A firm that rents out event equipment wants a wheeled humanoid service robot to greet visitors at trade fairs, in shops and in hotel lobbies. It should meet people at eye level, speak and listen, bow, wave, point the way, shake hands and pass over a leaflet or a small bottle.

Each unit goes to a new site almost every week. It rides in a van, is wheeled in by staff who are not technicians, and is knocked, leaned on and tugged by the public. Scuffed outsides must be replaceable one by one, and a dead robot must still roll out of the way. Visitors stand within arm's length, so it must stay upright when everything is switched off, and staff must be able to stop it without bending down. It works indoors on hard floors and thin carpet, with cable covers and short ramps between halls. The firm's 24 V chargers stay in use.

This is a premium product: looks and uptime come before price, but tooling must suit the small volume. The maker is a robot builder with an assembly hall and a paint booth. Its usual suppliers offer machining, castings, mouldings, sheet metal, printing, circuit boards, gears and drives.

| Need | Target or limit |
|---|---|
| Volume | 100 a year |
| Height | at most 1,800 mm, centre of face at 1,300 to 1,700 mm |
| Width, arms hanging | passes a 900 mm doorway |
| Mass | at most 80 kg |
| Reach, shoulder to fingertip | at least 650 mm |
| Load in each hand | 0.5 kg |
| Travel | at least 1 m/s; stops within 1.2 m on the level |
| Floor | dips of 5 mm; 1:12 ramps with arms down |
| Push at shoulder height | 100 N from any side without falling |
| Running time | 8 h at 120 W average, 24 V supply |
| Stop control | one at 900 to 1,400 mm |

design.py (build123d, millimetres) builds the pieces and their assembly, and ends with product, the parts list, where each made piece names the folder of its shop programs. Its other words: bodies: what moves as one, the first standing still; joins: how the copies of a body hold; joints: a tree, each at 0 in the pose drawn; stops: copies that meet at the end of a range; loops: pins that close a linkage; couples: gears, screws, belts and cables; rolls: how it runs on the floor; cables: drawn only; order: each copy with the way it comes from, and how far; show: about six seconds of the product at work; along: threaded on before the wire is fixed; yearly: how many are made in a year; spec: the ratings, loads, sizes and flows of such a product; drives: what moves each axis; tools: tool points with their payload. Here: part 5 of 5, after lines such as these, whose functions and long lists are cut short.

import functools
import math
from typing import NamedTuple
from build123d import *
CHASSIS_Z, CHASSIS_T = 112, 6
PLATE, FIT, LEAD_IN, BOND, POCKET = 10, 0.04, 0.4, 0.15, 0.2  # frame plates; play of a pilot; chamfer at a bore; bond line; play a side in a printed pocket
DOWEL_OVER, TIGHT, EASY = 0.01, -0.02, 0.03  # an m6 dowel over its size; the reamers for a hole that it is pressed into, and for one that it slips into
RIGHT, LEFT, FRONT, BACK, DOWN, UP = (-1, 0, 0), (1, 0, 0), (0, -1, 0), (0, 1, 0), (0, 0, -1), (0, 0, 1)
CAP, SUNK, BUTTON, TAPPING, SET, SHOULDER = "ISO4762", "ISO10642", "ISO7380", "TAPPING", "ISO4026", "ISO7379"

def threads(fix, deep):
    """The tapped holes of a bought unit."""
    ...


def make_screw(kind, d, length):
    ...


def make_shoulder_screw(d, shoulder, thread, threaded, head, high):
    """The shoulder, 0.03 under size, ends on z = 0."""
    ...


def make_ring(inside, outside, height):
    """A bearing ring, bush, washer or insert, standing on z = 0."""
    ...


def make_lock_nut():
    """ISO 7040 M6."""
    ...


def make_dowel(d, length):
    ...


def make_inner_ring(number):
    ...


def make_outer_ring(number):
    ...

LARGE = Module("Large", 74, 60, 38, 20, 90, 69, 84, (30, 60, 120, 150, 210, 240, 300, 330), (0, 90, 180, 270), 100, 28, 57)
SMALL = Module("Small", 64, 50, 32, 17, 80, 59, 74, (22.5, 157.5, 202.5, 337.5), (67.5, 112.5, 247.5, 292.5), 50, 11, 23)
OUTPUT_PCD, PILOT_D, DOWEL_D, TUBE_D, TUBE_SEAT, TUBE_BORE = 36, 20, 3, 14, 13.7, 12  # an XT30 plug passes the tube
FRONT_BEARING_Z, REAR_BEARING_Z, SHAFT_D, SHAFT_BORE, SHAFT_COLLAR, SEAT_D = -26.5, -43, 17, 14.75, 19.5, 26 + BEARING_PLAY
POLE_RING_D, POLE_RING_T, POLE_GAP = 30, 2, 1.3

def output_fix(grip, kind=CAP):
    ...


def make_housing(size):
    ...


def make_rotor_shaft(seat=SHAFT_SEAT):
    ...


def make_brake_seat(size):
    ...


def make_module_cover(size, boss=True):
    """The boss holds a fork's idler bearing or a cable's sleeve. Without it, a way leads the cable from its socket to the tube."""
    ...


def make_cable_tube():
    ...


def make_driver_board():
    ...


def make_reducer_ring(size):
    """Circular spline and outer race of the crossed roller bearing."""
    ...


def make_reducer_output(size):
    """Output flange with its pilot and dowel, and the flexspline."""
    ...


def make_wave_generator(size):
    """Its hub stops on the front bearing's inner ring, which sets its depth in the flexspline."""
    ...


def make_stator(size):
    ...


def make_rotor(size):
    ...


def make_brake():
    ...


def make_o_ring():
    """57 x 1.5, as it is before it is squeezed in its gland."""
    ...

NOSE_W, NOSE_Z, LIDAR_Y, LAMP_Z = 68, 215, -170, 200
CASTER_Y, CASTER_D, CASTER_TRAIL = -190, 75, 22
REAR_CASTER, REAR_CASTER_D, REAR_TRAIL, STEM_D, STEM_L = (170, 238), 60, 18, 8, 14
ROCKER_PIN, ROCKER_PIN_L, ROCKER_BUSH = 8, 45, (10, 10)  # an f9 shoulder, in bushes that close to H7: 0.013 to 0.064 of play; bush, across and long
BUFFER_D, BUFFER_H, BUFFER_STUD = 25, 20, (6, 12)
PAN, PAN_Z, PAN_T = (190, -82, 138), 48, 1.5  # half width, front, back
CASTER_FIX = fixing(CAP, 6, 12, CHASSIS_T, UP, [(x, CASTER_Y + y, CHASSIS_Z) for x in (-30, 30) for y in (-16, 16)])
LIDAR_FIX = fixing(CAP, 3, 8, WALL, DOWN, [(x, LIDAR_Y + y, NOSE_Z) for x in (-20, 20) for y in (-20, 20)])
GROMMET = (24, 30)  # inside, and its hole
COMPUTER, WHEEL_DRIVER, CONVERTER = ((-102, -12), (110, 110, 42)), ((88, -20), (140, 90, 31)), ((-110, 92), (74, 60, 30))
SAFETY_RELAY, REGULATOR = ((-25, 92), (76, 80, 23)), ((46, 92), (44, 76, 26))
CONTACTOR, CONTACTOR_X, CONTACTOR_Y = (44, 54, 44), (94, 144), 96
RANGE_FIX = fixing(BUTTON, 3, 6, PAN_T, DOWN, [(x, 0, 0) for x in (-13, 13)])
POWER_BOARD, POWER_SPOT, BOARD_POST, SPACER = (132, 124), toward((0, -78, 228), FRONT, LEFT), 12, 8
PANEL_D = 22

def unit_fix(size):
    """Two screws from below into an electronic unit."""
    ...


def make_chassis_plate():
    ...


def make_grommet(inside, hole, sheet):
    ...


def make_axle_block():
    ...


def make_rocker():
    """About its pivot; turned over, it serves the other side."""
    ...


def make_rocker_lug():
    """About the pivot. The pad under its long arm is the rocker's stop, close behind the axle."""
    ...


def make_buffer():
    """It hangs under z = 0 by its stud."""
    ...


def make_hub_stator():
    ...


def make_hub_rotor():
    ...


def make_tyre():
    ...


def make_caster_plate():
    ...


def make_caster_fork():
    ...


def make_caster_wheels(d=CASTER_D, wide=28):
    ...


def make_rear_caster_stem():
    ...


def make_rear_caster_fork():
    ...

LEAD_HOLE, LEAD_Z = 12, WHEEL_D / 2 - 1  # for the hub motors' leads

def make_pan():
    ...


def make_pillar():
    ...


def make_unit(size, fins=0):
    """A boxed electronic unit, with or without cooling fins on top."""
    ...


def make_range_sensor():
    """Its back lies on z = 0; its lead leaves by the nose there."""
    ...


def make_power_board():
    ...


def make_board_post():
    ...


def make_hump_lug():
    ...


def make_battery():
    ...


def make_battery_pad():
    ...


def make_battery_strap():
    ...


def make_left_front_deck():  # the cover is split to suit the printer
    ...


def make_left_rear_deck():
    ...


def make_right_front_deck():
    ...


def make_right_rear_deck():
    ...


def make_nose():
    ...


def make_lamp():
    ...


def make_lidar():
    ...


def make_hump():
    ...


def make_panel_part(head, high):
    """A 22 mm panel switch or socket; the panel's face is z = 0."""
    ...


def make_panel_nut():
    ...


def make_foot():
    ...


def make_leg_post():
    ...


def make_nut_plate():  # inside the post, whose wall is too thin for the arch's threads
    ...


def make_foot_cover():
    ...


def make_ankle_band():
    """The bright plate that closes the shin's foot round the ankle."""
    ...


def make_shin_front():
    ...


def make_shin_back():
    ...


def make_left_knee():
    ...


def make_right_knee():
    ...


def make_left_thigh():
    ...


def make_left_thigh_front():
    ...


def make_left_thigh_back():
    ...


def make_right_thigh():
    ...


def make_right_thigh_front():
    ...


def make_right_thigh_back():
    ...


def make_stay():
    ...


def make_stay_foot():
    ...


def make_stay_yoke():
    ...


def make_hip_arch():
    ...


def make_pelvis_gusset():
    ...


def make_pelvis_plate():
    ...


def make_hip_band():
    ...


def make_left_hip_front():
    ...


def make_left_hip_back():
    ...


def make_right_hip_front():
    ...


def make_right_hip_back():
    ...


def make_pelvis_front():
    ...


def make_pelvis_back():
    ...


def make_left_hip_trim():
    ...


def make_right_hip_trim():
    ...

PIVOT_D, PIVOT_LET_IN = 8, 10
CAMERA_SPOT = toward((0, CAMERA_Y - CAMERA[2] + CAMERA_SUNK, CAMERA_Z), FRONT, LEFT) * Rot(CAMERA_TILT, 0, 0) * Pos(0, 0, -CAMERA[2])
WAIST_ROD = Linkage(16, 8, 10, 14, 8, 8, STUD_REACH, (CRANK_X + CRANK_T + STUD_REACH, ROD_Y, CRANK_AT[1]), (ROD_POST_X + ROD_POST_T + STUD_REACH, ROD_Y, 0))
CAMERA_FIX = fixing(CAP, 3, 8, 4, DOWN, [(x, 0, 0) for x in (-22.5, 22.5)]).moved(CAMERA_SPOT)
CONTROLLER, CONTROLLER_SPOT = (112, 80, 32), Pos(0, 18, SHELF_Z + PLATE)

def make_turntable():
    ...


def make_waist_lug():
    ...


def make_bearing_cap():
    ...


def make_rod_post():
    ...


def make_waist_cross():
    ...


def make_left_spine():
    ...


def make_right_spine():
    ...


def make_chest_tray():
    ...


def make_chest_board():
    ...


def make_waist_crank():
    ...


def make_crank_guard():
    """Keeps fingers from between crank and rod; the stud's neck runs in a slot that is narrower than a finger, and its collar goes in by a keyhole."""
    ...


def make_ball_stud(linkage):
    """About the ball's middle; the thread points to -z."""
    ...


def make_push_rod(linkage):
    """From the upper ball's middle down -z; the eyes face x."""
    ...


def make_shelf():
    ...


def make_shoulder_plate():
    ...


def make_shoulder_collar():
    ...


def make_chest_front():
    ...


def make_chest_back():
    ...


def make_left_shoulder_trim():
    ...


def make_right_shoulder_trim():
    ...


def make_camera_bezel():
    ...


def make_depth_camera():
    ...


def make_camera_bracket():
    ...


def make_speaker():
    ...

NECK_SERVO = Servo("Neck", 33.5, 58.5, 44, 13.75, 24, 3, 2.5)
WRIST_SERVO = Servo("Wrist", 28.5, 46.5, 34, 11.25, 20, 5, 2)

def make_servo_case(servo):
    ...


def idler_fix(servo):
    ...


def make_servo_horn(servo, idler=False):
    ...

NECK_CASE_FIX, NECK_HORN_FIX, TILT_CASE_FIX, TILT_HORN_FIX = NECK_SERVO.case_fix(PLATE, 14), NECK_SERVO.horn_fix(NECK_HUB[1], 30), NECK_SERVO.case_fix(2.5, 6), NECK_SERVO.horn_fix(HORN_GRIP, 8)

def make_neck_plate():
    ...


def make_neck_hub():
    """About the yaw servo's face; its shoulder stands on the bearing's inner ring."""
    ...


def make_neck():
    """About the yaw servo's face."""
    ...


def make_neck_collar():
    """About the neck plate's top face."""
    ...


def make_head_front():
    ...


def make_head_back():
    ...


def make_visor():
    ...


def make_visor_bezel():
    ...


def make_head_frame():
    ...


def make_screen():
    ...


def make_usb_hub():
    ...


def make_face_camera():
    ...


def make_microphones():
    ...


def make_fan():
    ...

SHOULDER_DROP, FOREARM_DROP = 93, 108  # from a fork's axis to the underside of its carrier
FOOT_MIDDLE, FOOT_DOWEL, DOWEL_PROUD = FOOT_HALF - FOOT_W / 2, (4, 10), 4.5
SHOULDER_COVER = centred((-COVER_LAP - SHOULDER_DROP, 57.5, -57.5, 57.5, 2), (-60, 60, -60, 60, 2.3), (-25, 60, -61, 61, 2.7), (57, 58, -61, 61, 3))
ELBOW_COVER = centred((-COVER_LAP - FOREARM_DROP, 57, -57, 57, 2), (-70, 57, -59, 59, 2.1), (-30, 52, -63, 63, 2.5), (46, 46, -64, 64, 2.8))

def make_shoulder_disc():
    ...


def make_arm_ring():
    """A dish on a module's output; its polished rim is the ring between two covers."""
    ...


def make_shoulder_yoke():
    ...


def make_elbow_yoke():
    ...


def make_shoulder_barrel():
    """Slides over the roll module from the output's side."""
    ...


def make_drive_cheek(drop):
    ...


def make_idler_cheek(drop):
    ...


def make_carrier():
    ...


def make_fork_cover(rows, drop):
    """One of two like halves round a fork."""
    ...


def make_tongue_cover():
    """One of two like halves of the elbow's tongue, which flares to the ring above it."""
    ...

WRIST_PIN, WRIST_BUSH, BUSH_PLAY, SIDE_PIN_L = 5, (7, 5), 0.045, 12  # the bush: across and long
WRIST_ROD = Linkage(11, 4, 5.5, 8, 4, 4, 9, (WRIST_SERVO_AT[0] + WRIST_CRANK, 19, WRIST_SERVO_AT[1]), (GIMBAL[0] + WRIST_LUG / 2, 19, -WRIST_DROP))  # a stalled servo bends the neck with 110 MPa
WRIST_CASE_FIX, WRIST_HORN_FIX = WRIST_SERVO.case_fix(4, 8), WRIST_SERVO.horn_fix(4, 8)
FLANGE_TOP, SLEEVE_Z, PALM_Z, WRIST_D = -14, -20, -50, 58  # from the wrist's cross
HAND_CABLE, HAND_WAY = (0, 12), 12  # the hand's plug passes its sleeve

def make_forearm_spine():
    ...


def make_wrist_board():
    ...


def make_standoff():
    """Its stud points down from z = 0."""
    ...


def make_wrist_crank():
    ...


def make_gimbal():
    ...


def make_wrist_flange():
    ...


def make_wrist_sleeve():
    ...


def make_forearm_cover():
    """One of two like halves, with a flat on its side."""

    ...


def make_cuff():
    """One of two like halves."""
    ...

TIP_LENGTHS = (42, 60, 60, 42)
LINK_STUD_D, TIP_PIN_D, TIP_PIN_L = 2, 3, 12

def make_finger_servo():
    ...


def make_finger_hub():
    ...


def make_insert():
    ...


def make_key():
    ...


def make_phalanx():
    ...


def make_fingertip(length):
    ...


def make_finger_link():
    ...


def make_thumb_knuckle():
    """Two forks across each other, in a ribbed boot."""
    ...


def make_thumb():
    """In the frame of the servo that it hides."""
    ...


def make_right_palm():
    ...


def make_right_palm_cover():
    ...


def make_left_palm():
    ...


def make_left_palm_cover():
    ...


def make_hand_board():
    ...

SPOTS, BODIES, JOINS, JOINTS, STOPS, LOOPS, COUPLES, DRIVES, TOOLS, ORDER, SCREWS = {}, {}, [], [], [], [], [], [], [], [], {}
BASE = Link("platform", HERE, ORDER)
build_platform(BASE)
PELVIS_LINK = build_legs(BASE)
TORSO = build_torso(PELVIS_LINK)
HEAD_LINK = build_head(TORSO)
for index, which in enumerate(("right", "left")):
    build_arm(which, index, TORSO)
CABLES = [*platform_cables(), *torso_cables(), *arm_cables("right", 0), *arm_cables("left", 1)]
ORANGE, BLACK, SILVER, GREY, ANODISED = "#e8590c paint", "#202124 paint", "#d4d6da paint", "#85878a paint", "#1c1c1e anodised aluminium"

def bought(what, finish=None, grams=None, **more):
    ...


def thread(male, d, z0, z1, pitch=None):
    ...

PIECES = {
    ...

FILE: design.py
    "Reducer ring": bought(f"strain wave reducer size {SMALL.size}, {SMALL.ratio}:1, flat, hollow, with crossed roller bearing", "steel", 230),
    "Reducer output": bought(f"strain wave reducer size {SMALL.size}, {SMALL.ratio}:1, flat, hollow, with crossed roller bearing", "steel", 155, threads=threads(output_fix(6), 10)),
    "Wave generator": bought(f"strain wave reducer size {SMALL.size}, {SMALL.ratio}:1, flat, hollow, with crossed roller bearing", "steel", 35),
    "Small stator": bought("frameless brushless motor 50 x 12, 24 V 90 W", "copper", 80),
    "Small rotor": bought("frameless brushless motor 50 x 12, 24 V 90 W", "steel", 25),
    "Brake": bought("spring-applied brake 44 x 14, 24 V 3 W, 0.4 N m", "blackened steel", 82),
    "Brake hub": bought("spring-applied brake 44 x 14, 24 V 3 W, 0.4 N m", "steel", 8),
    "Rotor encoder ring": bought("nonius encoder ring 17 x 30, 32/31 pole pairs, axial, on a steel back", "dark grey plastic", 5),
    "Output encoder ring": bought("nonius encoder ring 14 x 30, 32/31 pole pairs, axial, on a steel back", "dark grey plastic", 6),
    "Wave washer": bought("wave washer 21.5 x 25.8, free height 1.2", "steel", flexible=True),
    "O-ring": bought("ORING 57x1.5"),
    "Bearing 6803 outer": bought("BEARING 6803"),
    "Bearing 6803 inner": bought("BEARING 6803"),
    "Bearing 608 outer": bought("BEARING 608"),
    "Bearing 608 inner": bought("BEARING 608"),
    "Bearing 6805 outer": bought("BEARING 6805"),
    "Bearing 6805 inner": bought("BEARING 6805"),
    "Hub motor stator": bought("hub motor wheel 8 inch, 24 V 200 W, with encoder, 4 N m spring brake and its release lever", "blackened steel", 1700),
    "Hub motor rotor": bought("hub motor wheel 8 inch, 24 V 200 W, with encoder, 4 N m spring brake and its release lever", BLACK, 1100),
    "Tyre": bought("hub motor wheel 8 inch, 24 V 200 W, with encoder, 4 N m spring brake and its release lever", "#303032 rubber", 700, material="rubber"),
    "Caster plate": bought("twin-wheel swivel caster 75 mm, 60 kg", BLACK, 150, threads=threads(CASTER_FIX.seen_from(Pos(0, CASTER_Y, CHASSIS_Z)), 7)),
    "Caster fork": bought("twin-wheel swivel caster 75 mm, 60 kg", BLACK, 120),
    "Caster wheels": bought("twin-wheel swivel caster 75 mm, 60 kg", "black plastic", 200),
    "Rear caster stem": bought("twin-wheel swivel caster 60 mm, 50 kg, stem M8", "steel", 20, threads=[thread(True, STEM_D, 0, STEM_L)]),
    "Rear caster fork": bought("twin-wheel swivel caster 60 mm, 50 kg, stem M8", BLACK, 50),
    "Rear caster wheels": bought("twin-wheel swivel caster 60 mm, 50 kg, stem M8", "black plastic", 100),
    "Rocker pin": bought("shoulder screw ISO 7379 8 x 45, M6", "steel", material="steel", threads=[thread(True, 6, 0, -11)]),
    "Lock nut": bought("ISO7040 M6"),
    "Rocker buffer": bought("rubber buffer 25 x 20, 70 Shore A, stud M6 x 12", "black rubber", 20, material="rubber", threads=[thread(True, BUFFER_STUD[0], 0, BUFFER_STUD[1])]),
    "Rocker bush": bought("sintered bronze bush 8 x 10 x 10", "bronze", material="sintered bronze"),
    "Battery": bought("lithium-ion battery pack 25.2 V 40 Ah with protection board and thermistor", "blue plastic", 5800),
    "Computer": bought("fanless navigation computer 12 V 25 W", "dark grey paint", 600, threads=threads(unit_fix(COMPUTER[1]), 8)),
    "Wheel driver": bought("two-axis hub motor driver 24 V 2 x 15 A, input 18 to 36 V, CAN, with an inhibit input", ANODISED, 420, threads=threads(unit_fix(WHEEL_DRIVER[1]), 8)),
    "Converter": bought("DC-DC converter 24 V to 12 V 120 W, input 18 to 36 V", "aluminium", 220, threads=threads(unit_fix(CONVERTER[1]), 8)),
    "Contactor": bought("DC contactor 48 V 50 A, coil 12 V 4 W, with a mirror contact", "black plastic", 180, threads=threads(unit_fix(CONTACTOR), 8)),
    "Safety relay": bought("safety relay 12 V 2 W, two channels, three outputs of two contacts in series, with monitored reset and feedback loop", "yellow plastic", 160, threads=threads(unit_fix(SAFETY_RELAY[1]), 8)),
    "Shunt regulator": bought("shunt regulator 30.5 V, 300 W peak, with its resistor", ANODISED, 130, threads=threads(unit_fix(REGULATOR[1]), 8)),
    "Range sensor": bought("time-of-flight sensor, 8 x 8 zones, 90 degrees, USB 5 V 0.5 W", "black plastic", 10, threads=threads(RANGE_FIX, 6)),
    "Chest controller": bought("embedded computer 12 V 15 W, with CAN, RS-485, Ethernet and USB", "dark grey paint", 280, threads=threads(unit_fix(CONTROLLER), 8)),
    "USB hub": bought("self-powered USB hub module 12 V, four ports of 1.5 A and a fan outlet", "green plastic", 12),
    "Spacer": bought("threaded spacer M3 x 8", "brass", threads=[thread(False, 3, SPACER, 0)]),
    "Standoff": bought("hexagon spacer M3 x 8, with a stud", "brass", threads=[thread(False, 3, SPACER, SPACER - 6), thread(True, 3, 0, -6)]),
    "Stop button": bought("emergency stop switch 22 mm, two break contacts, 24 V 3 A", "red plastic", 40, threads=[thread(True, PANEL_D, 0, -14, 1)]),
    "Power button": bought("push button switch 22 mm, latching, 24 V 3 A", "stainless steel", 25, threads=[thread(True, PANEL_D, 0, -14, 1)]),
    "Reset button": bought("push button switch 22 mm, momentary, 24 V 3 A", "blue plastic", 25, threads=[thread(True, PANEL_D, 0, -14, 1)]),
    "Charging socket": bought("charging socket 22 mm, three shrouded poles (plus, minus, inhibit), 30 V 10 A", "black plastic", 25, threads=[thread(True, PANEL_D, 0, -14, 1)]),
    "Panel nut": bought("panel nut M22 x 1", "steel", threads=[thread(False, PANEL_D, 4, 0, 1)]),
    "Pan grommet": bought("rubber grommet 6 x 12 for 1.5 mm sheet", "black rubber", material="rubber"),
    "Grommet": bought("rubber grommet 24 x 30 for 6 mm plate", "black rubber", material="rubber"),
    "Leg sleeve": bought("silicone tube 14 x 20, cut 6 long", "black rubber", material="silicone"),
    "Module sleeve": bought("silicone tube 16 x 26, cut 5 long", "black rubber", material="silicone"),
    "Wrist cable sleeve": bought("silicone tube 12 x 14, cut 6 long", "black rubber", material="silicone"),
    "Lamp": bought("LED marker lamp 12 V 0.5 W", "white plastic", 6),
    "Lidar": bought("360 degree lidar 12 V 3 W", "#18242e plastic", 220, threads=threads(LIDAR_FIX.seen_from(Pos(0, LIDAR_Y, NOSE_Z)), 6)),
    "Depth camera": bought("stereo depth camera 90 x 25 x 25, USB 5 V 2 W", "black plastic", 72, threads=threads(CAMERA_FIX.seen_from(CAMERA_SPOT), 6)),
    "Speaker": bought("boxed loudspeaker with amplifier, USB 5 V 3 W", "black plastic", 30),
    "Screen": bought("7 inch display, USB 5 V 4 W", "black plastic", 170),
    "Face camera": bought("camera module, USB 5 V 1 W", "black plastic", 8),
    "Microphone array": bought("microphone array module, USB 5 V 1 W", "green plastic", 12),
    "Fan": bought("fan 40 x 10, 12 V 1 W", "black plastic", 14),
    "Waist pivot": bought("shoulder screw ISO 7379 8 x 20, M6", "steel", material="steel", threads=[thread(True, 6, 0, -11)]),
    "Long wrist pivot": bought("hardened dowel pin 5 m6 x 20", "steel", material="steel"),
    "Short wrist pivot": bought("hardened dowel pin 5 m6 x 12, pull-out type DIN 7979", "steel", material="steel"),
    "Foot dowel": bought("hardened dowel pin 4 m6 x 10", "steel", material="steel"),
    "Bush": bought("polymer plain bush 5 x 7 x 5, self-lubricating, E10 once pressed in, 80 MPa", "grey plastic", material="PA6-GF30"),
    "Waist rod": bought(f"push rod with two ball joints M{WAIST_ROD.stud}, {WAIST_ROD.length:.0f} mm between centres, 40 degrees of tilt", "steel", material="steel"),
    "Waist rod stud": bought(f"push rod with two ball joints M{WAIST_ROD.stud}, {WAIST_ROD.length:.0f} mm between centres, 40 degrees of tilt", "steel", material="steel", threads=[thread(True, WAIST_ROD.stud, -WAIST_ROD.reach, -WAIST_ROD.reach - WAIST_ROD.threaded)]),
    "Wrist rod": bought(f"push rod with two ball joints M{WRIST_ROD.stud}, {WRIST_ROD.length:.0f} mm between centres, 70 degrees of tilt", "steel", material="steel"),
    "Wrist rod stud": bought(f"push rod with two ball joints M{WRIST_ROD.stud}, {WRIST_ROD.length:.0f} mm between centres, 70 degrees of tilt", "steel", material="steel", threads=[thread(True, WRIST_ROD.stud, -WRIST_ROD.reach, -WRIST_ROD.reach - WRIST_ROD.threaded)]),
    "Neck servo": bought("bus servo 12 V, 272:1, 10.6 N m stall, absolute encoder", "black plastic", 155, threads=threads(NECK_CASE_FIX, 6)),
    "Neck servo horn": bought("bus servo 12 V, 272:1, 10.6 N m stall, absolute encoder", "aluminium", 8, threads=threads(NECK_HORN_FIX, 3)),
    "Neck servo horn and idler": bought("bus servo 12 V, 272:1, 10.6 N m stall, absolute encoder", "aluminium", 12, threads=threads(NECK_HORN_FIX, 3) + threads(idler_fix(NECK_SERVO), 3)),
    "Wrist servo": bought("bus servo 12 V, 353:1, 4.1 N m stall, absolute encoder", "black plastic", 76, threads=threads(WRIST_CASE_FIX, 6)),
    "Wrist servo horn": bought("bus servo 12 V, 353:1, 4.1 N m stall, absolute encoder", "aluminium", 6, threads=threads(WRIST_HORN_FIX, 5)),
    "Finger servo": bought("finger servo 12 V 3 W with back-drivable spur and bevel gears, 0.45 N m, 0.9 N m stall, with 1 N m slip clutch, position sensor and link stud", "dark grey paint", 24),
    "Finger hub": bought("finger servo 12 V 3 W with back-drivable spur and bevel gears, 0.45 N m, 0.9 N m stall, with 1 N m slip clutch, position sensor and link stud", "steel", 1.2),
    "Key": bought("key steel DIN 6880, 5 x 5, cut 20 long", "steel", material="steel"),
    "Finger pin": bought("hinge pin 3 x 18, knurled at one end", "steel", material="steel"),
    "Link pin": bought("grooved pin ISO 8745 3 x 12", "steel", material="steel"),
    "Insert": bought("INSERT M3x6"),
}
for title, piece in PIECES.items():
    if "bought" not in piece:
        piece["folder"] = title.lower().replace(" ", "_")
PIECES.update({title: {"bought": f"{kind} {'' if kind == TAPPING else 'M'}{d:g}x{length:g}"} for title, (kind, d, length) in SCREWS.items()})


def fingers(side, angle):
    return {f"{side} {finger} finger": angle for finger in ("index", "middle", "ring", "little")}


def arm_pose(side, pitch, roll, yaw, elbow, forearm, wrist_roll=0, wrist_pitch=0):
    axes = ("shoulder pitch", "shoulder roll", "arm yaw", "elbow", "forearm roll", "wrist roll", "wrist pitch")
    return {f"{side} {axis}": angle for axis, angle in zip(axes, (pitch, roll, yaw, elbow, forearm, wrist_roll, wrist_pitch))}


SHOW = [
    {"move": {"roll": 400, **arm_pose("right", 10, 10, 0, 20, 0), **arm_pose("left", 10, 10, 0, 20, -40)}, "seconds": 1.2},
    {"move": {"waist pitch": 12, "neck pitch": 15}, "seconds": 0.7},
    {"move": {"waist pitch": 0, "waist roll": 5, "neck pitch": -5, **arm_pose("right", 10, 80, 80, 70, 0), "right thumb swing": -20, "right thumb curl": 25}, "seconds": 1.2},
    {"move": arm_pose("right", 10, 80, 80, 45, 0, 0, -20), "seconds": 0.4},
    {"move": arm_pose("right", 10, 80, 80, 75, 0, 0, 20), "seconds": 0.4},
    {"move": {"waist roll": 0, "waist yaw": 30, "neck yaw": 40, **arm_pose("right", 10, 12, 0, 30, 0), **arm_pose("left", 65, 25, 25, 25, -50, -15, 8), "left thumb swing": 30, "left thumb curl": -15, **fingers("left", 80), "left index finger": 0}, "seconds": 1.3},
    {"move": {"waist yaw": -10, "neck yaw": 0, "neck pitch": 8, **arm_pose("left", 10, 10, 0, 20, -40), **fingers("left", 10), **arm_pose("right", 35, 5, 0, 55, 15, 12), "right thumb swing": 0, **fingers("right", 45)}, "seconds": 1.3},
]

if __name__ == "__main__":
    assembly = Compound(children=[
        SPOTS["Chest front"][0] * make_chest_front(),  # Chest front-1
        SPOTS["Chest back"][0] * make_chest_back(),  # Chest back-1
        *[spot * make_shin_front() for spot in SPOTS["Shin front"]],  # Shin front
        *[spot * make_shin_back() for spot in SPOTS["Shin back"]],  # Shin back
        SPOTS["Left thigh front"][0] * make_left_thigh_front(),  # Left thigh front-1
        SPOTS["Left thigh back"][0] * make_left_thigh_back(),  # Left thigh back-1
        SPOTS["Right thigh front"][0] * make_right_thigh_front(),  # Right thigh front-1
        SPOTS["Right thigh back"][0] * make_right_thigh_back(),  # Right thigh back-1
        *[spot * make_forearm_cover() for spot in SPOTS["Forearm cover"]],  # Forearm cover
        *[spot * make_tongue_cover() for spot in SPOTS["Tongue cover"]],  # Tongue cover
        *[spot * make_fork_cover(SHOULDER_COVER, SHOULDER_DROP) for spot in SPOTS["Shoulder cover"]],  # Shoulder cover
        *[spot * make_fork_cover(ELBOW_COVER, FOREARM_DROP) for spot in SPOTS["Elbow cover"]],  # Elbow cover
        SPOTS["Left front deck"][0] * make_left_front_deck(),  # Left front deck-1
        SPOTS["Right front deck"][0] * make_right_front_deck(),  # Right front deck-1
        SPOTS["Left rear deck"][0] * make_left_rear_deck(),  # Left rear deck-1
        SPOTS["Right rear deck"][0] * make_right_rear_deck(),  # Right rear deck-1
        SPOTS["Nose"][0] * make_nose(),  # Nose-1
        SPOTS["Hump"][0] * make_hump(),  # Hump-1
        *[spot * make_foot_cover() for spot in SPOTS["Foot cover"]],  # Foot cover
        SPOTS["Left knee"][0] * make_left_knee(),  # Left knee-1
        SPOTS["Right knee"][0] * make_right_knee(),  # Right knee-1
        SPOTS["Head front"][0] * make_head_front(),  # Head front-1
        SPOTS["Head back"][0] * make_head_back(),  # Head back-1
        SPOTS["Pelvis front"][0] * make_pelvis_front(),  # Pelvis front-1
        SPOTS["Pelvis back"][0] * make_pelvis_back(),  # Pelvis back-1
        SPOTS["Left thigh"][0] * make_left_thigh(),  # Left thigh-1
        SPOTS["Right thigh"][0] * make_right_thigh(),  # Right thigh-1
        SPOTS["Left hip front"][0] * make_left_hip_front(),  # Left hip front-1
        SPOTS["Left hip back"][0] * make_left_hip_back(),  # Left hip back-1
        SPOTS["Right hip front"][0] * make_right_hip_front(),  # Right hip front-1
        SPOTS["Right hip back"][0] * make_right_hip_back(),  # Right hip back-1
        *[spot * make_shoulder_collar() for spot in SPOTS["Shoulder collar"]],  # Shoulder collar
        *[spot * make_shoulder_barrel() for spot in SPOTS["Shoulder barrel"]],  # Shoulder barrel
        *[spot * make_cuff() for spot in SPOTS["Cuff"]],  # Cuff
        *[spot * make_wrist_sleeve() for spot in SPOTS["Wrist sleeve"]],  # Wrist sleeve
        SPOTS["Neck"][0] * make_neck(),  # Neck-1
        SPOTS["Neck collar"][0] * make_neck_collar(),  # Neck collar-1
        SPOTS["Head frame"][0] * make_head_frame(),  # Head frame-1
        SPOTS["Camera bracket"][0] * make_camera_bracket(),  # Camera bracket-1
        *[spot * make_crank_guard() for spot in SPOTS["Crank guard"]],  # Crank guard
        *[spot * make_ankle_band() for spot in SPOTS["Ankle band"]],  # Ankle band
        *[spot * make_hip_band() for spot in SPOTS["Hip band"]],  # Hip band
        SPOTS["Left hip trim"][0] * make_left_hip_trim(),  # Left hip trim-1
        SPOTS["Right hip trim"][0] * make_right_hip_trim(),  # Right hip trim-1
        SPOTS["Left shoulder trim"][0] * make_left_shoulder_trim(),  # Left shoulder trim-1
        SPOTS["Right shoulder trim"][0] * make_right_shoulder_trim(),  # Right shoulder trim-1
        SPOTS["Camera bezel"][0] * make_camera_bezel(),  # Camera bezel-1
        SPOTS["Visor bezel"][0] * make_visor_bezel(),  # Visor bezel-1
        *[spot * make_phalanx() for spot in SPOTS["Phalanx"]],  # Phalanx
        SPOTS["Right palm"][0] * make_right_palm(),  # Right palm-1
        SPOTS["Left palm"][0] * make_left_palm(),  # Left palm-1
        SPOTS["Right palm cover"][0] * make_right_palm_cover(),  # Right palm cover-1
        SPOTS["Left palm cover"][0] * make_left_palm_cover(),  # Left palm cover-1
        *[spot * make_thumb_knuckle() for spot in SPOTS["Thumb knuckle"]],  # Thumb knuckle
        *[spot * make_thumb() for spot in SPOTS["Thumb"]],  # Thumb
        *[spot * make_fingertip(min(TIP_LENGTHS)) for spot in SPOTS["Short fingertip"]],  # Short fingertip
        *[spot * make_fingertip(max(TIP_LENGTHS)) for spot in SPOTS["Long fingertip"]],  # Long fingertip
        SPOTS["Visor"][0] * make_visor(),  # Visor-1
        SPOTS["Chassis plate"][0] * make_chassis_plate(),  # Chassis plate-1
        *[spot * make_stay() for spot in SPOTS["Stay"]],  # Stay
        *[spot * make_stay_foot() for spot in SPOTS["Stay foot"]],  # Stay foot
        SPOTS["Stay yoke"][0] * make_stay_yoke(),  # Stay yoke-1
        SPOTS["Pan"][0] * make_pan(),  # Pan-1
        SPOTS["Battery strap"][0] * make_battery_strap(),  # Battery strap-1
        SPOTS["Chest tray"][0] * make_chest_tray(),  # Chest tray-1
        *[spot * make_bearing_cap() for spot in SPOTS["Bearing cap"]],  # Bearing cap
        SPOTS["Battery pad"][0] * make_battery_pad(),  # Battery pad-1
        *[spot * make_finger_link() for spot in SPOTS["Finger link"]],  # Finger link
        *[spot * make_axle_block() for spot in SPOTS["Axle block"]],  # Axle block
        *[spot * make_rocker() for spot in SPOTS["Rocker"]],  # Rocker
        *[spot * make_rocker_lug() for spot in SPOTS["Rocker lug"]],  # Rocker lug
        *[spot * make_foot() for spot in SPOTS["Foot"]],  # Foot
        SPOTS["Hip arch"][0] * make_hip_arch(),  # Hip arch-1
        *[spot * make_pelvis_gusset() for spot in SPOTS["Pelvis gusset"]],  # Pelvis gusset
        SPOTS["Pelvis plate"][0] * make_pelvis_plate(),  # Pelvis plate-1
        SPOTS["Turntable"][0] * make_turntable(),  # Turntable-1
        *[spot * make_waist_lug() for spot in SPOTS["Waist lug"]],  # Waist lug
        *[spot * make_rod_post() for spot in SPOTS["Rod post"]],  # Rod post
        SPOTS["Waist cross"][0] * make_waist_cross(),  # Waist cross-1
        SPOTS["Left spine"][0] * make_left_spine(),  # Left spine-1
        SPOTS["Right spine"][0] * make_right_spine(),  # Right spine-1
        *[spot * make_waist_crank() for spot in SPOTS["Waist crank"]],  # Waist crank
        *[spot * make_shoulder_disc() for spot in SPOTS["Shoulder disc"]],  # Shoulder disc
        *[spot * make_shoulder_yoke() for spot in SPOTS["Shoulder yoke"]],  # Shoulder yoke
        *[spot * make_gimbal() for spot in SPOTS["Gimbal"]],  # Gimbal
        *[spot * make_wrist_flange() for spot in SPOTS["Wrist flange"]],  # Wrist flange
        *[spot * make_forearm_spine() for spot in SPOTS["Forearm spine"]],  # Forearm spine
        *[spot * make_pillar() for spot in SPOTS["Pillar"]],  # Pillar
        *[spot * make_board_post() for spot in SPOTS["Board post"]],  # Board post
        SPOTS["Hump lug"][0] * make_hump_lug(),  # Hump lug-1
        *[spot * make_leg_post() for spot in SPOTS["Leg post"]],  # Leg post

        *[spot * make_nut_plate() for spot in SPOTS["Nut plate"]],  # Nut plate
        SPOTS["Shelf"][0] * make_shelf(),  # Shelf-1
        *[spot * make_shoulder_plate() for spot in SPOTS["Shoulder plate"]],  # Shoulder plate
        SPOTS["Neck plate"][0] * make_neck_plate(),  # Neck plate-1
        *[spot * make_elbow_yoke() for spot in SPOTS["Elbow yoke"]],  # Elbow yoke
        *[spot * make_carrier() for spot in SPOTS["Carrier"]],  # Carrier
        *[spot * make_wrist_crank() for spot in SPOTS["Wrist crank"]],  # Wrist crank
        *[spot * make_cable_tube() for spot in SPOTS["Cable tube"]],  # Cable tube
        SPOTS["Neck hub"][0] * make_neck_hub(),  # Neck hub-1
        *[spot * make_arm_ring() for spot in SPOTS["Arm ring"]],  # Arm ring
        *[spot * make_drive_cheek(SHOULDER_DROP) for spot in SPOTS["Shoulder drive cheek"]],  # Shoulder drive cheek
        *[spot * make_idler_cheek(SHOULDER_DROP) for spot in SPOTS["Shoulder idler cheek"]],  # Shoulder idler cheek
        *[spot * make_drive_cheek(FOREARM_DROP) for spot in SPOTS["Elbow drive cheek"]],  # Elbow drive cheek
        *[spot * make_idler_cheek(FOREARM_DROP) for spot in SPOTS["Elbow idler cheek"]],  # Elbow idler cheek
        *[spot * make_housing(LARGE) for spot in SPOTS["Large housing"]],  # Large housing
        *[spot * make_brake_seat(LARGE) for spot in SPOTS["Large brake seat"]],  # Large brake seat
        *[spot * make_module_cover(LARGE) for spot in SPOTS["Large module cover"]],  # Large module cover
        *[spot * make_housing(SMALL) for spot in SPOTS["Small housing"]],  # Small housing
        *[spot * make_brake_seat(SMALL) for spot in SPOTS["Small brake seat"]],  # Small brake seat
        *[spot * make_module_cover(SMALL, False) for spot in SPOTS["Small module cover"]],  # Small module cover
        *[spot * make_module_cover(SMALL) for spot in SPOTS["Elbow module cover"]],  # Elbow module cover
        *[spot * make_rotor_shaft() for spot in SPOTS["Rotor shaft"]],  # Rotor shaft
        *[spot * make_driver_board() for spot in SPOTS["Driver board"]],  # Driver board
        SPOTS["Power board"][0] * make_power_board(),  # Power board-1
        SPOTS["Chest board"][0] * make_chest_board(),  # Chest board-1
        *[spot * make_wrist_board() for spot in SPOTS["Wrist board"]],  # Wrist board
        *[spot * make_hand_board() for spot in SPOTS["Hand board"]],  # Hand board
        *[spot * make_reducer_ring(LARGE) for spot in SPOTS["Large reducer ring"]],  # Large reducer ring
        *[spot * make_reducer_output(LARGE) for spot in SPOTS["Large reducer output"]],  # Large reducer output
        *[spot * make_wave_generator(LARGE) for spot in SPOTS["Large wave generator"]],  # Large wave generator
        *[spot * make_stator(LARGE) for spot in SPOTS["Large stator"]],  # Large stator
        *[spot * make_rotor(LARGE) for spot in SPOTS["Large rotor"]],  # Large rotor
        *[spot * make_reducer_ring(SMALL) for spot in SPOTS["Reducer ring"]],  # Reducer ring
        *[spot * make_reducer_output(SMALL) for spot in SPOTS["Reducer output"]],  # Reducer output
        *[spot * make_wave_generator(SMALL) for spot in SPOTS["Wave generator"]],  # Wave generator
        *[spot * make_stator(SMALL) for spot in SPOTS["Small stator"]],  # Small stator
        *[spot * make_rotor(SMALL) for spot in SPOTS["Small rotor"]],  # Small rotor
        *[spot * make_brake() for spot in SPOTS["Brake"]],  # Brake
        *[spot * make_ring(SHAFT_D + FIT, 23.6, 8) for spot in SPOTS["Brake hub"]],  # Brake hub
        *[spot * make_ring(SHAFT_D + FIT, POLE_RING_D, POLE_RING_T) for spot in SPOTS["Rotor encoder ring"]],  # Rotor encoder ring
        *[spot * make_ring(TUBE_D + FIT, POLE_RING_D, POLE_RING_T) for spot in SPOTS["Output encoder ring"]],  # Output encoder ring
        *[spot * make_ring(21.5, 25.8, 0.5) for spot in SPOTS["Wave washer"]],  # Wave washer
        *[spot * make_o_ring() for spot in SPOTS["O-ring"]],  # O-ring
        *[spot * make_outer_ring("6803") for spot in SPOTS["Bearing 6803 outer"]],  # Bearing 6803 outer
        *[spot * make_inner_ring("6803") for spot in SPOTS["Bearing 6803 inner"]],  # Bearing 6803 inner
        *[spot * make_outer_ring("608") for spot in SPOTS["Bearing 608 outer"]],  # Bearing 608 outer
        *[spot * make_inner_ring("608") for spot in SPOTS["Bearing 608 inner"]],  # Bearing 608 inner
        SPOTS["Bearing 6805 outer"][0] * make_outer_ring("6805"),  # Bearing 6805 outer-1
        SPOTS["Bearing 6805 inner"][0] * make_inner_ring("6805"),  # Bearing 6805 inner-1
        *[spot * make_hub_stator() for spot in SPOTS["Hub motor stator"]],  # Hub motor stator
        *[spot * make_hub_rotor() for spot in SPOTS["Hub motor rotor"]],  # Hub motor rotor
        *[spot * make_tyre() for spot in SPOTS["Tyre"]],  # Tyre
        SPOTS["Caster plate"][0] * make_caster_plate(),  # Caster plate-1
        SPOTS["Caster fork"][0] * make_caster_fork(),  # Caster fork-1
        SPOTS["Caster wheels"][0] * make_caster_wheels(),  # Caster wheels-1
        *[spot * make_rear_caster_stem() for spot in SPOTS["Rear caster stem"]],  # Rear caster stem
        *[spot * make_rear_caster_fork() for spot in SPOTS["Rear caster fork"]],  # Rear caster fork
        *[spot * make_caster_wheels(REAR_CASTER_D, 23) for spot in SPOTS["Rear caster wheels"]],  # Rear caster wheels
        *[spot * make_shoulder_screw(ROCKER_PIN, ROCKER_PIN_L, 6, 11, 13, 5.5) for spot in SPOTS["Rocker pin"]],  # Rocker pin
        *[spot * make_lock_nut() for spot in SPOTS["Lock nut"]],  # Lock nut
        *[spot * make_buffer() for spot in SPOTS["Rocker buffer"]],  # Rocker buffer
        *[spot * make_ring(ROCKER_PIN + 0.01, ROCKER_BUSH[0] + 0.03, ROCKER_BUSH[1]) for spot in SPOTS["Rocker bush"]],  # Rocker bush
        SPOTS["Battery"][0] * make_battery(),  # Battery-1
        SPOTS["Computer"][0] * make_unit(COMPUTER[1], 10),  # Computer-1
        SPOTS["Wheel driver"][0] * make_unit(WHEEL_DRIVER[1], 12),  # Wheel driver-1
        *[spot * make_unit(CONVERTER[1], 6) for spot in SPOTS["Converter"]],  # Converter
        *[spot * make_unit(CONTACTOR, 2) for spot in SPOTS["Contactor"]],  # Contactor
        SPOTS["Safety relay"][0] * make_unit(SAFETY_RELAY[1]),  # Safety relay-1
        SPOTS["Shunt regulator"][0] * make_unit(REGULATOR[1], 4),  # Shunt regulator-1
        *[spot * make_range_sensor() for spot in SPOTS["Range sensor"]],  # Range sensor
        SPOTS["Chest controller"][0] * make_unit(CONTROLLER, 10),  # Chest controller-1
        SPOTS["USB hub"][0] * make_usb_hub(),  # USB hub-1
        *[spot * make_ring(3, 6, SPACER) for spot in SPOTS["Spacer"]],  # Spacer
        *[spot * make_standoff() for spot in SPOTS["Standoff"]],  # Standoff
        *[spot * make_panel_part(40, 26) for spot in SPOTS["Stop button"]],  # Stop button
        SPOTS["Power button"][0] * make_panel_part(18, 7),  # Power button-1
        SPOTS["Reset button"][0] * make_panel_part(18, 7),  # Reset button-1
        SPOTS["Charging socket"][0] * make_panel_part(22, 10),  # Charging socket-1
        *[spot * make_panel_nut() for spot in SPOTS["Panel nut"]],  # Panel nut
        *[spot * make_grommet(6, LEAD_HOLE, PAN_T) for spot in SPOTS["Pan grommet"]],  # Pan grommet
        *[spot * make_grommet(*GROMMET, CHASSIS_T) for spot in SPOTS["Grommet"]],  # Grommet
        *[spot * make_ring(14, 20 - FIT, CHASSIS_T) for spot in SPOTS["Leg sleeve"]],  # Leg sleeve
        *[spot * make_ring(16, SEAT_D - FIT, 5) for spot in SPOTS["Module sleeve"]],  # Module sleeve
        *[spot * make_ring(HAND_WAY, HAND_WAY + 2 - FIT, FLANGE_TOP - SLEEVE_Z) for spot in SPOTS["Wrist cable sleeve"]],  # Wrist cable sleeve
        SPOTS["Lamp"][0] * make_lamp(),  # Lamp-1
        SPOTS["Lidar"][0] * make_lidar(),  # Lidar-1
        SPOTS["Depth camera"][0] * make_depth_camera(),  # Depth camera-1
        *[spot * make_speaker() for spot in SPOTS["Speaker"]],  # Speaker
        SPOTS["Screen"][0] * make_screen(),  # Screen-1
        SPOTS["Face camera"][0] * make_face_camera(),  # Face camera-1
        SPOTS["Microphone array"][0] * make_microphones(),  # Microphone array-1
        SPOTS["Fan"][0] * make_fan(),  # Fan-1
        *[spot * make_shoulder_screw(PIVOT_D, PIVOT_LET_IN + PLATE, 6, 11, 13, 5.5) for spot in SPOTS["Waist pivot"]],  # Waist pivot
        *[spot * make_dowel(WRIST_PIN + DOWEL_OVER, 20) for spot in SPOTS["Long wrist pivot"]],  # Long wrist pivot
        *[spot * make_dowel(WRIST_PIN + DOWEL_OVER, SIDE_PIN_L) for spot in SPOTS["Short wrist pivot"]],  # Short wrist pivot
        *[spot * make_dowel(FOOT_DOWEL[0] + DOWEL_OVER, FOOT_DOWEL[1]) for spot in SPOTS["Foot dowel"]],  # Foot dowel
        *[spot * make_ring(WRIST_PIN + BUSH_PLAY, WRIST_BUSH[0] + 0.05, WRIST_BUSH[1]) for spot in SPOTS["Bush"]],  # Bush
        *[spot * make_push_rod(WAIST_ROD) for spot in SPOTS["Waist rod"]],  # Waist rod
        *[spot * make_ball_stud(WAIST_ROD) for spot in SPOTS["Waist rod stud"]],  # Waist rod stud
        *[spot * make_push_rod(WRIST_ROD) for spot in SPOTS["Wrist rod"]],  # Wrist rod
        *[spot * make_ball_stud(WRIST_ROD) for spot in SPOTS["Wrist rod stud"]],  # Wrist rod stud
        *[spot * make_servo_case(NECK_SERVO) for spot in SPOTS["Neck servo"]],  # Neck servo
        SPOTS["Neck servo horn"][0] * make_servo_horn(NECK_SERVO),  # Neck servo horn-1
        SPOTS["Neck servo horn and idler"][0] * make_servo_horn(NECK_SERVO, True),  # Neck servo horn and idler-1
        *[spot * make_servo_case(WRIST_SERVO) for spot in SPOTS["Wrist servo"]],  # Wrist servo
        *[spot * make_servo_horn(WRIST_SERVO) for spot in SPOTS["Wrist servo horn"]],  # Wrist servo horn
        *[spot * make_finger_servo() for spot in SPOTS["Finger servo"]],  # Finger servo
        *[spot * make_finger_hub() for spot in SPOTS["Finger hub"]],  # Finger hub
        *[spot * make_key() for spot in SPOTS["Key"]],  # Key
        *[spot * make_dowel(3, 18) for spot in SPOTS["Finger pin"]],  # Finger pin
        *[spot * make_dowel(TIP_PIN_D, TIP_PIN_L) for spot in SPOTS["Link pin"]],  # Link pin
        *[spot * make_insert() for spot in SPOTS["Insert"]],  # Insert
        *[spot * make_screw(BUTTON, 3, 5) for spot in SPOTS["Button screw M3x5"]],  # Button screw M3x5
        *[spot * make_screw(BUTTON, 3, 6) for spot in SPOTS["Button screw M3x6"]],  # Button screw M3x6
        *[spot * make_screw(BUTTON, 3, 8) for spot in SPOTS["Button screw M3x8"]],  # Button screw M3x8
        *[spot * make_screw(BUTTON, 4, 12) for spot in SPOTS["Button screw M4x12"]],  # Button screw M4x12
        *[spot * make_screw(BUTTON, 4, 16) for spot in SPOTS["Button screw M4x16"]],  # Button screw M4x16
        *[spot * make_screw(BUTTON, 4, 20) for spot in SPOTS["Button screw M4x20"]],  # Button screw M4x20
        *[spot * make_screw(BUTTON, 4, 6) for spot in SPOTS["Button screw M4x6"]],  # Button screw M4x6
        *[spot * make_screw(BUTTON, 4, 8) for spot in SPOTS["Button screw M4x8"]],  # Button screw M4x8
        *[spot * make_screw(BUTTON, 5, 10) for spot in SPOTS["Button screw M5x10"]],  # Button screw M5x10
        *[spot * make_screw(CAP, 2.5, 14) for spot in SPOTS["Cap screw M2.5x14"]],  # Cap screw M2.5x14
        *[spot * make_screw(CAP, 2.5, 25) for spot in SPOTS["Cap screw M2.5x25"]],  # Cap screw M2.5x25
        *[spot * make_screw(CAP, 2.5, 30) for spot in SPOTS["Cap screw M2.5x30"]],  # Cap screw M2.5x30
        *[spot * make_screw(CAP, 2.5, 6) for spot in SPOTS["Cap screw M2.5x6"]],  # Cap screw M2.5x6
        *[spot * make_screw(CAP, 2.5, 8) for spot in SPOTS["Cap screw M2.5x8"]],  # Cap screw M2.5x8
        *[spot * make_screw(CAP, 2, 8) for spot in SPOTS["Cap screw M2x8"]],  # Cap screw M2x8
        *[spot * make_screw(CAP, 3, 20) for spot in SPOTS["Cap screw M3x20"]],  # Cap screw M3x20
        *[spot * make_screw(CAP, 3, 35) for spot in SPOTS["Cap screw M3x35"]],  # Cap screw M3x35
        *[spot * make_screw(CAP, 3, 40) for spot in SPOTS["Cap screw M3x40"]],  # Cap screw M3x40
        *[spot * make_screw(CAP, 3, 8) for spot in SPOTS["Cap screw M3x8"]],  # Cap screw M3x8
        *[spot * make_screw(CAP, 4, 10) for spot in SPOTS["Cap screw M4x10"]],  # Cap screw M4x10
        *[spot * make_screw(CAP, 4, 12) for spot in SPOTS["Cap screw M4x12"]],  # Cap screw M4x12
        *[spot * make_screw(CAP, 4, 14) for spot in SPOTS["Cap screw M4x14"]],  # Cap screw M4x14
        *[spot * make_screw(CAP, 4, 16) for spot in SPOTS["Cap screw M4x16"]],  # Cap screw M4x16
        *[spot * make_screw(CAP, 4, 8) for spot in SPOTS["Cap screw M4x8"]],  # Cap screw M4x8
        *[spot * make_screw(CAP, 5, 16) for spot in SPOTS["Cap screw M5x16"]],  # Cap screw M5x16
        *[spot * make_screw(CAP, 5, 20) for spot in SPOTS["Cap screw M5x20"]],  # Cap screw M5x20
        *[spot * make_screw(CAP, 5, 25) for spot in SPOTS["Cap screw M5x25"]],  # Cap screw M5x25
        *[spot * make_screw(CAP, 6, 12) for spot in SPOTS["Cap screw M6x12"]],  # Cap screw M6x12
        *[spot * make_screw(CAP, 6, 18) for spot in SPOTS["Cap screw M6x18"]],  # Cap screw M6x18
        *[spot * make_screw(CAP, 6, 25) for spot in SPOTS["Cap screw M6x25"]],  # Cap screw M6x25
        *[spot * make_screw(SUNK, 3, 40) for spot in SPOTS["Countersunk screw M3x40"]],  # Countersunk screw M3x40
        *[spot * make_screw(SUNK, 4, 16) for spot in SPOTS["Countersunk screw M4x16"]],  # Countersunk screw M4x16
        *[spot * make_screw(SUNK, 5, 16) for spot in SPOTS["Countersunk screw M5x16"]],  # Countersunk screw M5x16
        *[spot * make_screw(SUNK, 5, 20) for spot in SPOTS["Countersunk screw M5x20"]],  # Countersunk screw M5x20
        *[spot * make_screw(SUNK, 6, 16) for spot in SPOTS["Countersunk screw M6x16"]],  # Countersunk screw M6x16
        *[spot * make_screw(SET, 4, 6) for spot in SPOTS["Set screw M4x6"]],  # Set screw M4x6
        *[spot * make_screw(SET, 6, 8) for spot in SPOTS["Set screw M6x8"]],  # Set screw M6x8
        *[spot * make_screw(TAPPING, 2.2, 6.5) for spot in SPOTS["Tapping screw 2.2x6.5"]],  # Tapping screw 2.2x6.5
        *[spot * make_screw(TAPPING, 2.2, 9.5) for spot in SPOTS["Tapping screw 2.2x9.5"]],  # Tapping screw 2.2x9.5
        *[spot * make_screw(TAPPING, 2.9, 13) for spot in SPOTS["Tapping screw 2.9x13"]],  # Tapping screw 2.9x13
        *[spot * make_screw(TAPPING, 2.9, 16) for spot in SPOTS["Tapping screw 2.9x16"]],  # Tapping screw 2.9x16
    ])

product = {
    "name": "Wheeled humanoid service robot",
    "yearly": 100,
    "pieces": PIECES,
    "bodies": BODIES,
    "joins": JOINS,
    "joints": JOINTS,
    "stops": STOPS,
    "loops": LOOPS,
    "couples": COUPLES,
    "drives": DRIVES,
    "tools": TOOLS,
    "rolls": {"along": list(FRONT), "wheels": [["right wheel", "Tyre-1"], ["left wheel", "Tyre-2"], ["front caster wheels", "Caster wheels-1"], ["right caster wheels", "Rear caster wheels-1"], ["left caster wheels", "Rear caster wheels-2"]]},
    "cables": CABLES,
    "order": ORDER,
    "show": SHOW,
    "spec": {"grams": 62000, "volts": 24, "watts": 120, "run_hours": 8},
}
